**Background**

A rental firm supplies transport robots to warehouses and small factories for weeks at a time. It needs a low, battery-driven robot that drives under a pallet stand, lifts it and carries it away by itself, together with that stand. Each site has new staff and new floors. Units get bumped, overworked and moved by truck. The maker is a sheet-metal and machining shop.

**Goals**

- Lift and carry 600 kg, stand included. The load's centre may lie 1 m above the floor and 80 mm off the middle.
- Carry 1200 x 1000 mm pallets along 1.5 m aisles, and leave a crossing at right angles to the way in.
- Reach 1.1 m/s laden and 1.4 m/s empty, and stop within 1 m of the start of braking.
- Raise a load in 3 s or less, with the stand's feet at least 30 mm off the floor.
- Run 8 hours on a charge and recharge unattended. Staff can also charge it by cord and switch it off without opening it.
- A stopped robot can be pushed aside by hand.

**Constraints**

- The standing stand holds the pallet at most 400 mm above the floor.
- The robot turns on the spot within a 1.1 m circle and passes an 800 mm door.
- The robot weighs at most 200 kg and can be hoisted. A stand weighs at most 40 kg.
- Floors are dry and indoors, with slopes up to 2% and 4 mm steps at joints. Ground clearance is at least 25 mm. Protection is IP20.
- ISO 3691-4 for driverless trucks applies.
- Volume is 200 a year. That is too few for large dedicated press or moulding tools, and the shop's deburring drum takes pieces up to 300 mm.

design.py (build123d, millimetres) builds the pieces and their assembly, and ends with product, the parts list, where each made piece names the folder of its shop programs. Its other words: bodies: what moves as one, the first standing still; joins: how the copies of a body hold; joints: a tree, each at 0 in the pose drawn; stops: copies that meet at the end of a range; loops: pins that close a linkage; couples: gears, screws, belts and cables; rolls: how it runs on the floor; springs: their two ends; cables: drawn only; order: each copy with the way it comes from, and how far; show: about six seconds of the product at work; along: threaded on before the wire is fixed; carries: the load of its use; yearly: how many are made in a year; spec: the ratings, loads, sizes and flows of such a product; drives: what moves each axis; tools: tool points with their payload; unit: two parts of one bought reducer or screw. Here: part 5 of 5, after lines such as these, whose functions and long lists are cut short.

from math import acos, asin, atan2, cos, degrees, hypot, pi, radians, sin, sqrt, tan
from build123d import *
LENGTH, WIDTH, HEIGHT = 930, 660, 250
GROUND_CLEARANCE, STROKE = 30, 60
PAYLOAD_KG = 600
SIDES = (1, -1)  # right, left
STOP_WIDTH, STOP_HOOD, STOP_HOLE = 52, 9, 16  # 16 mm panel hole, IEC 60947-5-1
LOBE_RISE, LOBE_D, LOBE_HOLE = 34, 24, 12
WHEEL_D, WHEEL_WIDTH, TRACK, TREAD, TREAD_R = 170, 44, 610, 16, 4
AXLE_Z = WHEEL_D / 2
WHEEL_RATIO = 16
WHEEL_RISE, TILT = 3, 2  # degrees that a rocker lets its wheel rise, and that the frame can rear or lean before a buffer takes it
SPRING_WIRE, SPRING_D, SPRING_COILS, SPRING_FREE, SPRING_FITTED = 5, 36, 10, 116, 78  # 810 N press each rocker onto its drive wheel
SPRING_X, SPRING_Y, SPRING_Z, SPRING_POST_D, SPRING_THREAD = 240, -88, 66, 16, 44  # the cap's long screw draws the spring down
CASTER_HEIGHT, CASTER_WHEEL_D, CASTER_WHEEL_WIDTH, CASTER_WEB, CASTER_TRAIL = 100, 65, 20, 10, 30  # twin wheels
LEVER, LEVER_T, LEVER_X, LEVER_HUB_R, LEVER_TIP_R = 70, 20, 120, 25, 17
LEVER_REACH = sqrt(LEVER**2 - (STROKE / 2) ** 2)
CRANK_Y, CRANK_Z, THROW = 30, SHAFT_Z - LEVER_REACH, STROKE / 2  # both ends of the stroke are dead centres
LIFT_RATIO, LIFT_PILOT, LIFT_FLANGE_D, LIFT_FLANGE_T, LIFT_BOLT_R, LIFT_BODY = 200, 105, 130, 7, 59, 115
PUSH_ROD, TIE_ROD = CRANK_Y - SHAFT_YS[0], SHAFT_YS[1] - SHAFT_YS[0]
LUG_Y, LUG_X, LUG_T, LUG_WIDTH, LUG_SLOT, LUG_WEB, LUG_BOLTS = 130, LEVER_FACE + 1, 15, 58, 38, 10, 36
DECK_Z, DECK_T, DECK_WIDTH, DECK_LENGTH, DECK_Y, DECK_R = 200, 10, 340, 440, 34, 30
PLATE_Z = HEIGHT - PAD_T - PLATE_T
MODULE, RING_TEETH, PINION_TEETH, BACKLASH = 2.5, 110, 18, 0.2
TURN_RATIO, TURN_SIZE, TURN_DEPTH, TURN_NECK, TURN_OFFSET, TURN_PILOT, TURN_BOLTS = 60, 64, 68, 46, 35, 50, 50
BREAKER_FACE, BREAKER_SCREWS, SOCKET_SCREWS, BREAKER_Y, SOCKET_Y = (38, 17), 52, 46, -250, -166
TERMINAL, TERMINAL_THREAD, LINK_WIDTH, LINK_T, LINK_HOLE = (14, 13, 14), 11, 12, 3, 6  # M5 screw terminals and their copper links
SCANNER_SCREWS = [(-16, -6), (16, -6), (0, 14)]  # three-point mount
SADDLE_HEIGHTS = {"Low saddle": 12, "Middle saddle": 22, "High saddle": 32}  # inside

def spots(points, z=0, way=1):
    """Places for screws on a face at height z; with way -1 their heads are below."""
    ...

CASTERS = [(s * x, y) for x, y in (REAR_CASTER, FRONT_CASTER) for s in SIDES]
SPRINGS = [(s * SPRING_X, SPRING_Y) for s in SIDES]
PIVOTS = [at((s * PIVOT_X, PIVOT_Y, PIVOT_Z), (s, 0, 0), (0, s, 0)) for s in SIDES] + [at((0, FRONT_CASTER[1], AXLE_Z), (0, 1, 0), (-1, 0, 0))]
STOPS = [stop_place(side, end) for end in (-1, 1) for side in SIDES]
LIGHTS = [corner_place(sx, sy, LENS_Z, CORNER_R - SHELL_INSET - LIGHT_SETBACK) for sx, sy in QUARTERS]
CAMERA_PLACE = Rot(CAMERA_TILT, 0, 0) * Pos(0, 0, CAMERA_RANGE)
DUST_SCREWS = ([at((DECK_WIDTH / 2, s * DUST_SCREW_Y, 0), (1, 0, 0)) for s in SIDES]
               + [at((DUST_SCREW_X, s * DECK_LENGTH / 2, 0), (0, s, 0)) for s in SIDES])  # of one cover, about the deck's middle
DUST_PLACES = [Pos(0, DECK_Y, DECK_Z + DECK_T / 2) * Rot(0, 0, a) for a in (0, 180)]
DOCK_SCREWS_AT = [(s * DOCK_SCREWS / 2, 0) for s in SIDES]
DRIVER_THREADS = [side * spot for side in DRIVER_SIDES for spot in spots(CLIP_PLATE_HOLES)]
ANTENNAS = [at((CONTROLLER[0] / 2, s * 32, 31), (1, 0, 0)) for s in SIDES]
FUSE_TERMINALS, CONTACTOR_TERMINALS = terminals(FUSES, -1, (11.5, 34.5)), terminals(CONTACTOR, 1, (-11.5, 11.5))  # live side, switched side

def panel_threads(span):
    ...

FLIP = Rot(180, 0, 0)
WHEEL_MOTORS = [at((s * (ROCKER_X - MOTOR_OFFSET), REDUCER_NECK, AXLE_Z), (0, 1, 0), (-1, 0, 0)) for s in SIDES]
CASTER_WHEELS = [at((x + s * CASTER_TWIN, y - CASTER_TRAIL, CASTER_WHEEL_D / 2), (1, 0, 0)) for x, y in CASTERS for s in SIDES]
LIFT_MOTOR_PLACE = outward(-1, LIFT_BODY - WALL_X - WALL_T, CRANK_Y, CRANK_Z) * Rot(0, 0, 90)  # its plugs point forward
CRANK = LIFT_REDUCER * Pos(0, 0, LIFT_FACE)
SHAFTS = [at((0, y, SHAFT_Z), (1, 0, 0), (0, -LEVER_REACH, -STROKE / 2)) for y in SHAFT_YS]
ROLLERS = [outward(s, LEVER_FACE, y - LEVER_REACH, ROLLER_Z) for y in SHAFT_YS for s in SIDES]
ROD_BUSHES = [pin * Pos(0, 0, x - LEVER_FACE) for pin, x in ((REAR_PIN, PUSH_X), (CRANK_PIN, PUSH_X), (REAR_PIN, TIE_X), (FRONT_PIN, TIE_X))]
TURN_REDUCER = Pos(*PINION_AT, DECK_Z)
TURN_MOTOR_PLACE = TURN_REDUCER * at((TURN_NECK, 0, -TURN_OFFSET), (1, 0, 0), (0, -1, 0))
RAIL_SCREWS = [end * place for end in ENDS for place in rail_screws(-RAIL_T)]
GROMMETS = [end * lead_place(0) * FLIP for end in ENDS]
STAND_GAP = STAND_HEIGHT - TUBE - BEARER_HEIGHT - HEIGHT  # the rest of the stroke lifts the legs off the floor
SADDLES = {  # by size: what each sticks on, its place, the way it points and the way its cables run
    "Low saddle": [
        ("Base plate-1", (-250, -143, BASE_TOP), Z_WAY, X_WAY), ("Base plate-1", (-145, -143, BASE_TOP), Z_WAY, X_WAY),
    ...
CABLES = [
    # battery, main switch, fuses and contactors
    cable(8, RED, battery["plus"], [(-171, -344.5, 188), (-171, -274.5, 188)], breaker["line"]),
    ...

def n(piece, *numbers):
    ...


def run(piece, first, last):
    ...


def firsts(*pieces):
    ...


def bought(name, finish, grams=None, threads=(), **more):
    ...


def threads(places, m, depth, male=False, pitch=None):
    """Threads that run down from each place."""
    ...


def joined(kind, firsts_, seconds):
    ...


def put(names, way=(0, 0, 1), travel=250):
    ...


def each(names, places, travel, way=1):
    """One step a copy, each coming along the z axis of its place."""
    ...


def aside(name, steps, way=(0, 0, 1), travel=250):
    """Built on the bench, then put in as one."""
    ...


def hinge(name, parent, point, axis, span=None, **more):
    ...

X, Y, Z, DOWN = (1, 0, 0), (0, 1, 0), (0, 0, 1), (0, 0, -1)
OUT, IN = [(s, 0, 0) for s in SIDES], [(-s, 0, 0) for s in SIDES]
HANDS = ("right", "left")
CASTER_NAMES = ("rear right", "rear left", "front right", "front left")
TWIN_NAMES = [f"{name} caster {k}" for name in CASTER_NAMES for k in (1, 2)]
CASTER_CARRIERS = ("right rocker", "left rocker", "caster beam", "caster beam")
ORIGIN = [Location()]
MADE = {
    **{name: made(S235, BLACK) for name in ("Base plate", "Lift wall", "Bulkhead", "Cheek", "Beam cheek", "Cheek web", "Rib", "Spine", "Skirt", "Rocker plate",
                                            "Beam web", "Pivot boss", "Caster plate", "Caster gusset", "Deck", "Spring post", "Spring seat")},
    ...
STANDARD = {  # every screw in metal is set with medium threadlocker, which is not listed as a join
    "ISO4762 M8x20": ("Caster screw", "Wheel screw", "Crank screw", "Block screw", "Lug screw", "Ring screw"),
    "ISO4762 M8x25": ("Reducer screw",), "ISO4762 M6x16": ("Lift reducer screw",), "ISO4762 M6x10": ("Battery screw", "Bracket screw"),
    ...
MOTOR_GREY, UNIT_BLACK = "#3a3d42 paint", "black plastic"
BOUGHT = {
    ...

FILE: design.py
    "Driver": bought("servo driver 48 V 20 A, 60 A peak, CANopen, SS1 and two-channel STO, encoder and 24 V brake outputs with a release feed of their own", MOTOR_GREY, 380,
                     threads(DRIVER_THREADS, 4, 7)),
    "Converter": bought("DC/DC converter 48 V to 24 V 200 W", "aluminium", 400),
    "Camera": bought("floor-code camera 24 V 4 W, reads at 100 mm and up to 35 degrees of tilt", UNIT_BLACK, 130),
    "Inertial unit": bought("inertial measurement unit 24 V 1 W", "#c0281e paint", 70),
    "Loudspeaker": bought("loudspeaker 8 ohm 5 W in a case", UNIT_BLACK, 90),
    "Reserve pack": bought("lithium reserve pack 24 V 12 Wh with charger", UNIT_BLACK, 180),
    "Controller": bought("navigation and motion controller 24 V 25 W with Wi-Fi", "aluminium", 750, threads(ANTENNAS, 6, 7)),
    "Antenna": bought("Wi-Fi stub antenna 2.4 and 5.8 GHz", UNIT_BLACK, 8, threads(ORIGIN, 6, 6, True)),
    "Safety controller": bought("configurable safety controller 24 V, PL e, with safety-edge and speed inputs and delayed outputs", "#e6c21a plastic", 300),
    "Main switch": bought("DC circuit breaker 80 A 80 V with flush rocker and covered studs", UNIT_BLACK, 110, threads(panel_threads(BREAKER_SCREWS), 3, 6)),
    "Charging socket": bought("touch-proof two-pole panel socket 50 A with plug switch, 2 NC", "#2f5fb0 plastic", 45, threads(panel_threads(SOCKET_SCREWS), 3, 6)),
    "Fuse block": bought("split-bus blade fuse block 58 V 100 A, 12 ways, with negative bus, M5 bus terminals and lid", UNIT_BLACK, 420,
                         threads(FUSE_TERMINALS, 5, TERMINAL_THREAD)),
    "Contactor": bought("DC contactor 100 A with M5 terminals, mirror contact, 24 V coil with suppressor", UNIT_BLACK, 190,
                        threads(CONTACTOR_TERMINALS, 5, TERMINAL_THREAD)),
    "Precharge relay": bought("precharge relay 24 V with resistor 47 ohm 10 W", UNIT_BLACK, 50),
    "Scanner": bought("safety laser scanner, type 3, PL d, 270 degrees, switched fields and measurement output, 24 V 6 W", UNIT_BLACK, 800,
                      threads(spots(SCANNER_SCREWS, 0, -1), 4, 9)),
    "Dock sensor": bought("infrared docking sensor 24 V", "#dfe0ea plastic", 25, threads(spots(DOCK_SCREWS_AT, 0, -1), 3, 7)),
    "Cable lug": bought("crimp ring terminal M5, 6 mm2", "tin", 3), "Pilot lug": bought("crimp ring terminal M3, 0.5 mm2", "tin", 1),
    "Contact washer": bought("large brass washer ISO 7093 5.3 x 15 x 1.2", "brass", 1.6), "Pilot washer": bought("large brass washer ISO 7093 3.2 x 9 x 0.8", "brass", 0.4),
    "Stop button": bought("emergency stop button 16 mm, 2 NC, 24 V", "#c42a22 plastic", 25, threads(ORIGIN, STOP_HOLE, 16, True, 1)),
    "Stop ring": bought("emergency stop legend ring 40", "#e0c422 plastic", 2),
    "Stop nut": bought("panel nut M16 x 1", UNIT_BLACK, 1, threads([FLIP], STOP_HOLE, 4, pitch=1)),
    "Small button": bought("push button 12 mm, 24 V", "#55565a paint", 10, threads(ORIGIN, LOBE_HOLE, 12, True, 1)),
    "Button nut": bought("panel nut M12 x 1", "chrome", 2, threads([FLIP], LOBE_HOLE, 3, pitch=1)),
    "Charger screw": bought("ISO4762 M4x16", "zinc steel"),
    "Shell screw": bought("ISO7380 M6x12", "zinc steel"), "Shell washer": bought("large washer ISO 7093 6.4 x 18 x 1.6", "zinc steel", 3),
    **{name: bought(f"self-adhesive nylon wire saddle 13 x {height}", "white plastic", 1 + height / 40) for name, height in SADDLE_HEIGHTS.items()},
    "Grommet": bought("rubber cable grommet for a 5 mm hole", "black rubber", 0.2, material="rubber EPDM"),
    "Bumper": bought("rubber safety edge 12 x 18 for a T rail, made to length with end caps, 8.2 kilohm", "black rubber", 230, material="rubber EPDM"),
}
PIECES = {**{name: {"folder": name.lower().replace(" ", "_"), **piece} for name, piece in MADE.items()},
          **{name: {"bought": size} for size, names in STANDARD.items() for name in names}, **BOUGHT}


def wheel_unit(k):
    """The parts of a wheel's gearmotor that stand still."""
    return [f"Wheel {part}-{k}" for part in ("reducer", "seal", "motor", "brake", "encoder")] + n("Wheel output bearing", 2 * k - 1, 2 * k) + n("Wheel motor bearing", 2 * k - 1, 2 * k)


def caster_mount(k):
    return n("Caster plate", k) + n("Caster top", k) + run("Caster screw", 4 * k - 3, 4 * k)


def loop_clips(k):
    """The two clips at one end of a wheel motor's loop, and their screws."""
    return n("Phase clip", k) + n("Encoder clip", k), n("Clip screw", k, k + 4)


STUCK_ON = [(f"{name}-{k}", host, way) for name, rows in SADDLES.items() for k, (host, _, way, _) in enumerate(rows, 1)]
BELL_CRANKS = firsts("Bell crank", "Front bell crank")
LIFT_FIXED = firsts("Lift reducer", "Lift seal", "Lift motor", "Lift brake", "Lift encoder") + n("Lift output bearing", 1, 2) + n("Lift motor bearing", 1, 2)
TURN_FIXED = firsts("Turn reducer", "Turn motor", "Turn brake", "Turn encoder") + n("Turn output bearing", 1, 2) + n("Turn motor bearing", 1, 2)
BODIES = {"frame": ["Base plate-1"], "caster beam": ["Beam web-1", "Pivot boss-3", *n("Pivot bush", 3, 6), *caster_mount(3), *caster_mount(4)]}
for k, hand in enumerate(HANDS, 1):
    BODIES[f"{hand} rocker"] = (n("Rocker plate", k) + n("Pivot boss", k) + n("Pivot bush", k, k + 3) + caster_mount(k) + wheel_unit(k)
                                + n("Caster gusset", k) + run("Reducer screw", 4 * k - 3, 4 * k) + n("Spring seat", k) + n("Clip bracket", k)
                                + n("Clip bracket screw", 2 * k - 1, 2 * k) + sum(loop_clips(k), []))
    BODIES[f"{hand} wheel"] = (n("Wheel output", k) + n("Wheel hub", k) + n("Tyre", k) + n("Wheel disc", k) + run("Wheel screw", 6 * k - 5, 6 * k)
                               + run("Disc screw", 4 * k - 3, 4 * k))
    BODIES[f"{hand} rotor"] = n("Wheel rotor", k)
for k, name in enumerate(CASTER_NAMES, 1):
    BODIES[f"{name} swivel"], BODIES[f"{name} roller"] = n("Caster fork", k), n("Roller", k)
for k, name in enumerate(TWIN_NAMES, 1):
    BODIES[name] = n("Caster wheel", k)
for k, name in enumerate(("rear shaft", "front shaft"), 1):
    BODIES[name] = (n("Cross shaft", k) + [BELL_CRANKS[k - 1]] + n("Lever", k) + run("Shaft key", 4 * k - 3, 4 * k) + n("Roller stud", 2 * k - 1, 2 * k)
                    + n("End washer", 2 * k - 1, 2 * k, 5 + k) + n("End screw", 2 * k - 1, 2 * k, 5 + k)
                    + (firsts("Rear pin", "Rod spacer") if k == 1 else firsts("Front pin", "Pin bolt")))
BODIES.update({
    "lift rotor": ["Lift rotor-1"],
    "crank": firsts("Lift output", "Crank") + run("Crank screw", 1, 5) + n("Dowel", 1, 2) + ["End washer-5", "End screw-5"],
    "push rod": ["Push rod-1", *n("Rod bush", 1, 2)],
    "tie rod": ["Tie rod-1", *n("Rod bush", 3, 4)],
    "lift": (firsts("Deck", "Slewing ring") + run("Lug", 1, 4) + run("Lug screw", 1, 8) + n("Guide post", 1, 2) + run("Post screw", 1, 8) + n("Dust cover", 1, 2)
             + run("Cover screw", 1, 8) + TURN_FIXED + run("Turn reducer screw", 1, 4) + run("Ring screw", 1, 8) + ["Sensor-3", *n("Sensor nut", 5, 6)]
             + n("Carriage clip", 1, 2) + n("Clip screw", 9, 10) + [saddle for saddle, host, _ in STUCK_ON if host == "Deck-1"]),
    "turn rotor": ["Turn rotor-1"],
    "pinion": firsts("Turn output", "Pinion", "Pinion washer", "Pinion screw") + n("Pinion key", 1, 2),
    "turntable": firsts("Ring gear", "Top plate", "Home flag") + run("Pad", 1, 4) + run("Plate screw", 1, 8),
    "stand": (run("Stand leg", 1, 4) + run("Stand cross rail", 1, 4) + n("Stand side rail", 1, 2) + run("Stand centre rail", 1, 3) + run("Stand ledge", 1, 6)
              + n("Stand bearer", 1, 2) + run("Stand corner", 1, 4)),
})

JOINS = [  # all welds are MAG fillets
    *joined("weld", ["Base plate-1"], n("Lift wall", 1, 2) + n("Bulkhead", 1, 2) + run("Cheek", 1, 4) + n("Beam cheek", 1, 2) + n("Rib", 1, 2)
            + ["Spine-1"] + n("Skirt", 1, 2)),
    *joined("weld", n("Lift wall", 1, 2), n("Bulkhead", 1, 1, 2, 2) + n("Rib", 1, 2)),
    *joined("weld", n("Rib", 1, 2) + n("Spine", 1, 1), n("Cheek", 2, 4) + ["Beam cheek-2", "Bulkhead-2"]),
    *joined("weld", n("Rocker plate", 1, 2) + ["Beam web-1"], run("Pivot boss", 1, 3) + run("Caster plate", 1, 3)),
    ["Beam web-1", "Caster plate-4", "weld"],
    *joined("weld", n("Cheek web", 1, 2), n("Base plate", 1, 1) + n("Cheek", 1, 3, 2, 4)),
    *joined("weld", ["Cheek doubler-1"], ["Base plate-1"] + n("Beam cheek", 1, 2)),
    *joined("weld", n("Base plate", 1, 1) + n("Rocker plate", 1, 2), n("Spring post", 1, 2) + n("Spring seat", 1, 2)),
    *joined("weld", n("Caster gusset", 1, 2), n("Rocker plate", 1, 2) + n("Caster plate", 1, 2)),
    *joined("weld", run("Stand leg", 1, 4), n("Stand cross rail", 1, 1, 2, 2) + n("Stand side rail", 1, 2, 1, 2) + run("Stand corner", 1, 4)),
    *joined("weld", n("Stand side rail", 1, 2), n("Stand cross rail", 3, 3, 4, 4)),
    *joined("weld", n("Stand cross rail", 3, 4), n("Stand bearer", 1, 2)),
    *joined("weld", run("Stand centre rail", 1, 3), n("Stand cross rail", 1, 3, 4, 3, 4, 2)),
    *joined("weld", run("Stand ledge", 1, 6), n("Stand side rail", 1, 2) * 3 + n("Stand cross rail", 1, 1, 3, 3, 4, 4, 3, 3, 4, 4, 2, 2)),
    # bushes, dowels, clinch nuts and grommets are sold oversize for their holes, and are drawn at the hole's size
    *joined("press", ["Lift output-1"], n("Dowel", 1, 2)),
    *joined("press", run("Pivot boss", 1, 3), run("Pivot bush", 1, 6)),
    *joined("press", run("Bearing block", 1, 4) + n("Guide bridge", 1, 1), run("Shaft bush", 1, 6)),
    *joined("press", n("Push rod", 1, 1) + n("Tie rod", 1, 1), run("Rod bush", 1, 4)),
    *joined("press", BELL_CRANKS, firsts("Rear pin", "Front pin")),
    *joined("press", ["Signal tray-1"], run("Clinch nut", 1, 4) + run("Board standoff", 1, 4)),
    *joined("press", ["Power tray-1"], run("Clinch nut", 5, 10)),
    *joined("press", ["Front tray-1"], run("Clinch nut", 11, 14)),
    *joined("press", n("Skirt", 1, 2), n("Grommet", 1, 2)),
    *joined("overmould", n("Tyre", 1, 2), n("Wheel hub", 1, 2)),
    *joined("glue", ["Top plate-1"], run("Pad", 1, 4)),
    *([host, saddle, "glue"] for saddle, host, _ in STUCK_ON),
    *joined("snap", n("Bumper rail", 1, 2), n("Bumper", 1, 2)),
    *joined("glue", n("Front shell", 1, 1) + n("Rear shell", 1, 1), run("Lens", 1, 4)),
]

JOINTS = [
    *(hinge(f"{hand} rocker", "frame", pivot.position, X, (-TILT, WHEEL_RISE), holds_by="load") for hand, pivot in zip(HANDS, PIVOTS)),
    hinge("caster beam", "frame", PIVOTS[2].position, Y, (-TILT, TILT), holds_by="load"),
    *(hinge(f"{hand} wheel", f"{hand} rocker", (s * TRACK / 2, 0, AXLE_Z), (-1, 0, 0)) for hand, s in zip(HANDS, SIDES)),
    *(hinge(f"{hand} rotor", f"{hand} rocker", motor.position, Y) for hand, motor in zip(HANDS, WHEEL_MOTORS)),
    *(hinge(f"{name} swivel", carrier, (x, y, CASTER_HEIGHT - 15), Z) for name, carrier, (x, y) in zip(CASTER_NAMES, CASTER_CARRIERS, CASTERS)),
    *(hinge(name, f"{CASTER_NAMES[k // 2]} swivel", place.position, (-1, 0, 0)) for k, (name, place) in enumerate(zip(TWIN_NAMES, CASTER_WHEELS))),
    hinge("crank", "frame", CRANK.position, X, (0, 180)),
    hinge("lift rotor", "frame", LIFT_MOTOR_PLACE.position, X),
    hinge("push rod", "crank", ROD_BUSHES[1].position, X),
    hinge("rear shaft", "frame", SHAFTS[0].position, (-1, 0, 0)),
    hinge("front shaft", "frame", SHAFTS[1].position, (-1, 0, 0)),
    hinge("tie rod", "rear shaft", ROD_BUSHES[2].position, X),
    *(hinge(f"{name} roller", name.split()[0] + " shaft", place.position, X) for name, place in zip(CASTER_NAMES, ROLLERS)),
    {"name": "lift", "type": "slide", "on": "frame", "moves": "lift", "at": [0, 0, DECK_Z], "axis": Z, "range": [0, STROKE]},
    hinge("turntable", "lift", (0, 0, PLATE_Z), Z),
    hinge("pinion", "lift", TURN_REDUCER.position, Z),
    hinge("turn rotor", "lift", TURN_MOTOR_PLACE.position, X),
    # the stand is no link: it stands on the floor until the pads lift it, and then only rests on them
    {"name": "stand", "type": "slide", "on": "turntable", "moves": "stand", "at": [0, 0, HEIGHT], "axis": Z, "range": [-STAND_GAP, STROKE],
     "after": {"crank": 180}, "loose": True},
]


def rocker_steps(k):
    out, inward = OUT[k - 1], IN[k - 1]
    return [*aside(f"{HANDS[k - 1]} rocker", [
                put(n("Rocker plate", k)), put(n("Pivot boss", k), out, 80), put(n("Caster plate", k), inward, 40), put(n("Caster gusset", k), inward, 40),
                put(n("Spring seat", k), inward, 40), put(n("Pivot bush", k), out, 40), put(n("Pivot bush", k + 3), inward, 40), *caster_steps(k),
                put(wheel_unit(k) + n("Wheel output", k) + n("Wheel rotor", k), inward, 60), put(run("Reducer screw", 4 * k - 3, 4 * k), out, 40),
                put(n("Clip bracket", k), Z, 40), put(n("Clip bracket screw", 2 * k - 1, 2 * k), Z, 40), *(put(names, X, 40) for names in loop_clips(k))]),
            put(n("Pivot pin", k), out, 120), put(n("Pivot screw", 2 * k - 1, 2 * k), out, 40),
            *(put(n(piece, k)) for piece in ("Rocker spring", "Spring cap", "Spring screw")),
            *aside(f"{HANDS[k - 1]} wheel", [put(n("Wheel hub", k)), put(n("Tyre", k), out, 60)], out, 80),  # the tyre is moulded on
            put(run("Wheel screw", 6 * k - 5, 6 * k), out, 60), put(n("Wheel disc", k), out, 30), put(run("Disc screw", 4 * k - 3, 4 * k), out, 30),
            *aside(f"{HANDS[k - 1]} arch", [put(n("Wheel arch", k)), put(n("Arch plate", k), inward, 30), put(run("Arch screw", 3 * k - 2, 3 * k), inward, 30)]),
            put(n("Arch foot screw", 2 * k - 1, 2 * k))]


def driver_steps(k):
    fittings = [n("Clip plate", k), n("Clip bracket screw", 2 * k + 3, 2 * k + 4)]
    return aside(f"{HANDS[k - 1]} driver", [put(n("Driver", k)), *(put(names, IN[k - 1], 30) for names in fittings),
                                            *(put(names, OUT[k - 1], 40) for names in (n("Clip standoff", 2 * k - 1, 2 * k), *loop_clips(k + 2)))])


def caster_steps(k):
    return [put(n("Caster top", k) + n("Caster fork", k) + n("Caster wheel", 2 * k - 1, 2 * k), DOWN, 60), put(run("Caster screw", 4 * k - 3, 4 * k), DOWN, 100)]


def shaft_steps(k):
    pin = [put(["Rear pin-1"], X, 40)] if k == 1 else [put(["Front pin-1"], X, 40), put(["Pin bolt-1"], IN[0], 40)]
    return [put(n("Cross shaft", k), X, 480),
            *(put(n("Shaft key", 4 * k - 2 - face, 4 * k - 1 - face), Plane(SHAFTS[0]).x_dir * face, 20) for face in SIDES),
            *aside(f"bell crank {k}", [put([BELL_CRANKS[k - 1]]), *pin], X, 60),
            put(n("Lever", k), OUT[1], 60),
            *(put(n(piece, 2 * k - 1 + j), OUT[j], 30) for j in (0, 1) for piece in ("End washer", "End screw"))]


def stop_steps(k):
    out = Plane(STOPS[k - 1]).z_dir
    return aside(f"{CASTER_NAMES[k - 1]} stop", [put(n("Stop holder", k)), put(n("Stop ring", k), out, 30), put(n("Stop button", k) + n("Small button", k), out, 50),
                                          put(n("Stop nut", k) + n("Button nut", k), -out, 40)])


def saddle_steps(*hosts):
    """One on an upright face is lowered beside it and pressed on."""
    return [put([saddle], way, 250) if way.Z else {"put": [saddle], "path": [list(way * 3), [0, 0, 250]]}
            for saddle, host, way in STUCK_ON if host.startswith(hosts)]


def shell_steps(end, first):
    lenses = [put(n("Lens", first + j), -Plane(LIGHTS[first + j - 1]).z_dir, 30) for j in (0, 1)]
    return aside(end.lower(), [put(firsts(end)), *lenses])


ORDER = [
    # the frame
    put(["Base plate-1"]), put(n("Lift wall", 1, 2)), put(n("Bulkhead", 1, 2)), put(n("Cheek", 2, 4) + ["Beam cheek-2"]),
    put(n("Rib", 1, 2) + n("Cheek web", 1, 2) + firsts("Spine", "Cheek doubler")),
    put(n("Cheek", 1, 3) + ["Beam cheek-1"] + n("Spring post", 1, 2)), put(n("Skirt", 1, 2)), put(run("Buffer", 1, 6)),
    *saddle_steps("Base plate", "Lift wall", "Bulkhead", "Rib"),
    *driver_steps(1), *driver_steps(2), put(n("Driver", 3, 4) + firsts("Inertial unit", "Loudspeaker", "Reserve pack", "Camera bracket") + n("Carriage clip", 3, 4)),
    put(run("Unit screw", 1, 14) + n("Camera bracket screw", 1, 2) + n("Clip screw", 11, 12)),
    *(put(names, Plane(CAMERA_PLACE).z_dir, 150) for names in (["Camera-1"], n("Unit screw", 15, 16))),
    # the lift
    *(step for k in range(1, 5) for step in (
        *aside(f"block {k}", [put(n("Bearing block", k)), put(n("Shaft bush", k), OUT[k > 2], 40)], IN[k > 2], 40),
        put(n("Block screw", 2 * k - 1, 2 * k), IN[k > 2], 30))),
    put(n("Sensor", 1, 2), OUT[0], 50), put(n("Sensor nut", 1, 2), OUT[0], 40), put(n("Sensor nut", 3, 4), IN[0], 40),
    *aside("bridge", [put(["Guide bridge-1"]), put(n("Shaft bush", 5, 6), Z, 40)]), put(run("Bridge screw", 1, 4)),
    put(LIFT_FIXED + firsts("Lift output", "Lift rotor"), X, 520), put(run("Lift reducer screw", 1, 8) + n("Dowel", 1, 2), X, 40),
    put(["Crank-1"], X, 40), put(run("Crank screw", 1, 5), X, 40),
    *shaft_steps(1), *shaft_steps(2),
    *aside("push rod", [put(["Push rod-1"]), put(n("Rod bush", 1, 2), X, 30)], X, 50), put(["End washer-5", "Rod spacer-1"], X, 40), put(["End screw-5"], X, 30),
    *aside("tie rod", [put(["Tie rod-1"]), put(n("Rod bush", 3, 4), X, 30)], X, 40), put(n("End washer", 6, 7), X, 30), put(n("End screw", 6, 7), X, 30),
    # the carriage and its turntable
    *aside("carriage", [
        put(["Deck-1"]), put(run("Lug", 1, 4) + n("Guide post", 1, 2), DOWN, 30), put(run("Lug screw", 1, 8) + run("Post screw", 1, 8), Z, 40),
        put(n("Carriage clip", 1, 2), DOWN, 30), put(n("Clip screw", 9, 10), DOWN, 30), *saddle_steps("Deck"),
        put(TURN_FIXED + firsts("Turn output", "Turn rotor"), DOWN, 60), put(run("Turn reducer screw", 1, 4), Z, 40),
        put(firsts("Slewing ring", "Ring gear"), Z, 40), put(run("Ring screw", 1, 8), Z, 50),
        put(n("Pinion key", 1, 2), Z, 50), *(put(firsts(piece), Z, 50) for piece in ("Pinion", "Pinion washer", "Pinion screw")),
        put(["Sensor-3"], Z, 60), put(["Sensor nut-5"], Z, 40), put(["Sensor nut-6"], DOWN, 40)]),
    *(put(n("Roller stud", k) + n("Roller", k), OUT[(k - 1) % 2], 40) for k in range(1, 5)),
    put(n("Dust cover", 1, 2)), *each(run("Cover screw", 1, 8), [place * screw for place in DUST_PLACES for screw in DUST_SCREWS], 15),
    # the running gear
    *rocker_steps(1), *rocker_steps(2),
    *aside("caster beam", [put(["Beam web-1"]), put(["Pivot boss-3"], Y, 80), put(n("Caster plate", 3, 4), DOWN, 10), put(["Pivot bush-3"], Y, 40),
                           put(["Pivot bush-6"], (0, -1, 0), 40), *caster_steps(3), *caster_steps(4)]),
    put(["Pivot pin-3"], Y, 120), put(n("Pivot screw", 5, 6), Y, 40),
    # fittings and electrics
    *aside("charger", [
        put(["Charger bracket-1"]), put(firsts("Charging block", "Dock sensor"), (0, -1, 0), 30),
        put(run("Charger screw", 1, 4) + n("Charging plate", 1, 2) + ["Pilot contact-1"], (0, -1, 0), 30),
        put(n("Contact washer", 1, 2) + ["Pilot washer-1"], Y, 30), put(n("Cable lug", 1, 2) + ["Pilot lug-1"], Y, 30),
        put(n("Contact screw", 1, 2) + ["Pilot screw-1"] + n("Dock screw", 1, 2), Y, 30)]),
    *aside("scanner", [put(["Scanner bracket-1"]), put(["Scanner-1"], Z, 30), put(run("Scanner screw", 1, 3), DOWN, 30)]),
    put(run("Bracket screw", 1, 4)), *(step for k in range(1, 5) for step in stop_steps(k)), put(run("Holder washer", 1, 8)), put(run("Holder screw", 1, 8)),
    put(run("Light bracket", 1, 4)), put(run("Light bracket screw", 1, 8)), *each(run("Light board", 1, 4), LIGHTS, 40),
    *(put(n("Light screw", 2 * k - 1, 2 * k), Plane(place).z_dir, 40) for k, place in enumerate(LIGHTS, 1)),
    put(["Battery-1"]), put(run("Battery screw", 1, 4)), put(run("Long standoff", 1, 14)),
    *aside("signal tray", [
        put(["Signal tray-1"]), put(run("Clinch nut", 1, 4) + run("Board standoff", 1, 4), DOWN, 20), put(firsts("Controller", "Converter", "IO board"), Z, 60),
        put(run("Tray unit screw", 1, 4) + run("Board screw", 1, 4), Z, 60), put(n("Antenna", 1, 2), Y, 30), *saddle_steps("Signal tray")]),
    *aside("power tray", [
        put(["Power tray-1"]), put(run("Clinch nut", 5, 10), DOWN, 20), *saddle_steps("Power tray"), put(["Fuse block-1", *n("Contactor", 1, 2)], Z, 60),
        put(run("Tray unit screw", 5, 10), Z, 60), {"put": firsts("Main switch", "Charging socket"), "path": [[4, 0, 0], [0, 0, 60]]},
        put(run("Panel screw", 1, 4), OUT[1], 20), put(n("Bus link", 1, 2) + n("Cable lug", 3, 4), Z, 60), put(run("Terminal screw", 1, 6), Z, 60)]),
    *aside("front tray", [
        put(["Front tray-1"]), put(run("Clinch nut", 11, 14), DOWN, 20), put(firsts("Safety controller", "Precharge relay"), Z, 60),
        put(run("Tray unit screw", 11, 14), Z, 60), *saddle_steps("Front tray")]),
    put(run("Short standoff", 1, 4) + n("Rear standoff", 1, 2) + run("Tray screw", 1, 6)),
    # the covers
    *each(n("Grommet", 1, 2), GROMMETS, 20, -1), put(["Bumper rail-1"], Y, 350), put(["Bumper rail-2"], (0, -1, 0), 350),
    *each(run("Rail screw", 1, 16), RAIL_SCREWS, 20), put(["Bumper-1"], Y, 350), put(["Bumper-2"], (0, -1, 0), 350),
    *shell_steps("Front shell", 1), *shell_steps("Rear shell", 3), put(run("Shell washer", 1, 8), Z, 80), put(run("Shell screw", 1, 8), Z, 80),
    *aside("top plate", [put(["Top plate-1"]), put(run("Pad", 1, 4), Z, 20), put(["Home flag-1"], DOWN, 20)], Z, 40), put(run("Plate screw", 1, 8), Z, 40),
    *aside("stand", [put(run("Stand leg", 1, 4)), put(n("Stand cross rail", 1, 2), Z, 60), put(n("Stand side rail", 1, 2), Z, 60),
                     put(n("Stand cross rail", 3, 4), Z, 60), put(run("Stand centre rail", 1, 3) + run("Stand ledge", 1, 6), Z, 60),
                     put(n("Stand bearer", 1, 2), DOWN, 30), put(run("Stand corner", 1, 4), Z, 30)], Z, 300),
]


def lift_at(crank):
    """Height of the carriage at that angle of the crank."""
    y, z = PUSH_ROD + THROW * cos(radians(crank)), LEVER_REACH - THROW * sin(radians(crank))
    arm = atan2(y, z) - acos((LEVER**2 + y * y + z * z - PUSH_ROD**2) / (2 * LEVER * hypot(y, z)))
    return THROW - LEVER * sin(arm)


def jack(angles):
    """The stand stays on the floor until the pads have closed the gap."""
    return [{"move": {"crank": a, "stand": round(-min(lift_at(a), STAND_GAP), 1)}, "seconds": 0.2, "steady": True} for a in angles]


STOPS_AT = ([(f"{hand} rocker", f"Rocker plate-{k}", angle) for k, hand in enumerate(HANDS, 1) for angle in (-TILT, WHEEL_RISE)]
            + [("caster beam", "Beam web-1", s * TILT) for s in SIDES])  # in the order of the buffers
LIFT_TORQUE = 300  # N m at the crank: 1.9 N m x 200 x 0.8
ROBOT_KG, STAND_KG = 160, 33
product = {
    "name": "Under-ride jacking robot, 600 kg, with its pallet stand",
    "yearly": 200,
    "pieces": PIECES,
    "bodies": BODIES,
    "joins": JOINS,
    "joints": JOINTS,
    "stops": [{"joint": joint, "at": angle, "between": [piece, f"Buffer-{k}"]} for k, (joint, piece, angle) in enumerate(STOPS_AT, 1)],
    "springs": [{"copy": f"Rocker spring-{k}", "from": [f"{hand} rocker", [*point, SPRING_Z]], "to": ["frame", [*point, SPRING_Z + SPRING_FITTED]]}
                for k, (hand, point) in enumerate(zip(HANDS, SPRINGS), 1)],
    "loops": [{"between": ["push rod", "rear shaft"], "at": list(ROD_BUSHES[0].position), "axis": X},
              {"between": ["tie rod", "front shaft"], "at": list(ROD_BUSHES[3].position), "axis": X},
              *({"between": ["lift", f"{name} roller"], "type": "slot", "along": Y, "at": list((place * Pos(0, 0, LUG_T / 2)).position), "axis": X}
                for name, place in zip(CASTER_NAMES, ROLLERS))],
    "couples": [*({"follows": f"{hand} rotor", "drive": f"{hand} wheel", "ratio": WHEEL_RATIO, "between": n("Wheel rotor", k) + n("Wheel output", k), "unit": True}
                  for k, hand in enumerate(HANDS, 1)),
                {"follows": "lift rotor", "drive": "crank", "ratio": LIFT_RATIO, "between": firsts("Lift rotor", "Lift output"), "unit": True},
                {"follows": "pinion", "drive": "turntable", "ratio": -RING_TEETH / PINION_TEETH, "between": firsts("Pinion", "Ring gear")},
                {"follows": "turn rotor", "drive": "pinion", "ratio": TURN_RATIO, "between": firsts("Turn rotor", "Turn output"), "unit": True}],
    "drives": [*({"joint": f"{hand} wheel", "by": n("Wheel motor", k) + n("Wheel rotor", k), "rated": 34, "peak": 100, "speed": 1080, "brake": True}
                 for k, hand in enumerate(HANDS, 1)),
               {"joint": "crank", "by": firsts("Lift motor", "Lift rotor"), "rated": LIFT_TORQUE, "peak": 450, "speed": 90, "brake": True},
               {"joint": "turntable", "by": firsts("Turn motor", "Turn rotor"), "rated": 150, "peak": 300, "speed": 45, "brake": True}],
    "tools": [{"on": "Top plate-1", "at": [0, 0, HEIGHT], "payload_kg": PAYLOAD_KG}],
    "rolls": {"along": Y, "wheels": [[f"{hand} wheel", f"Tyre-{k}"] for k, hand in enumerate(HANDS, 1)]
              + [[name, f"Caster wheel-{k}"] for k, name in enumerate(TWIN_NAMES, 1)]},
    "carries": [{"on": run("Pad", 1, 4), "newtons": round(PAYLOAD_KG * 9.81)}],
    "cables": CABLES,
    "order": ORDER,
    "show": [*jack(range(20, 181, 20)), {"move": {"roll": 500}, "seconds": 1.4}, {"move": {"turntable": 90}, "seconds": 2}, *jack(range(160, -1, -20))],
    "spec": {"grams": 1000 * (ROBOT_KG + STAND_KG), "volts": 48, "run_hours": 8, "ip": 20,
             "work": [{"drive": "crank", "by": "motor", "out": "lift", "travel": STROKE, "newtons": round(PAYLOAD_KG * 9.81), "rated": 1000 * LIFT_TORQUE}]},
}
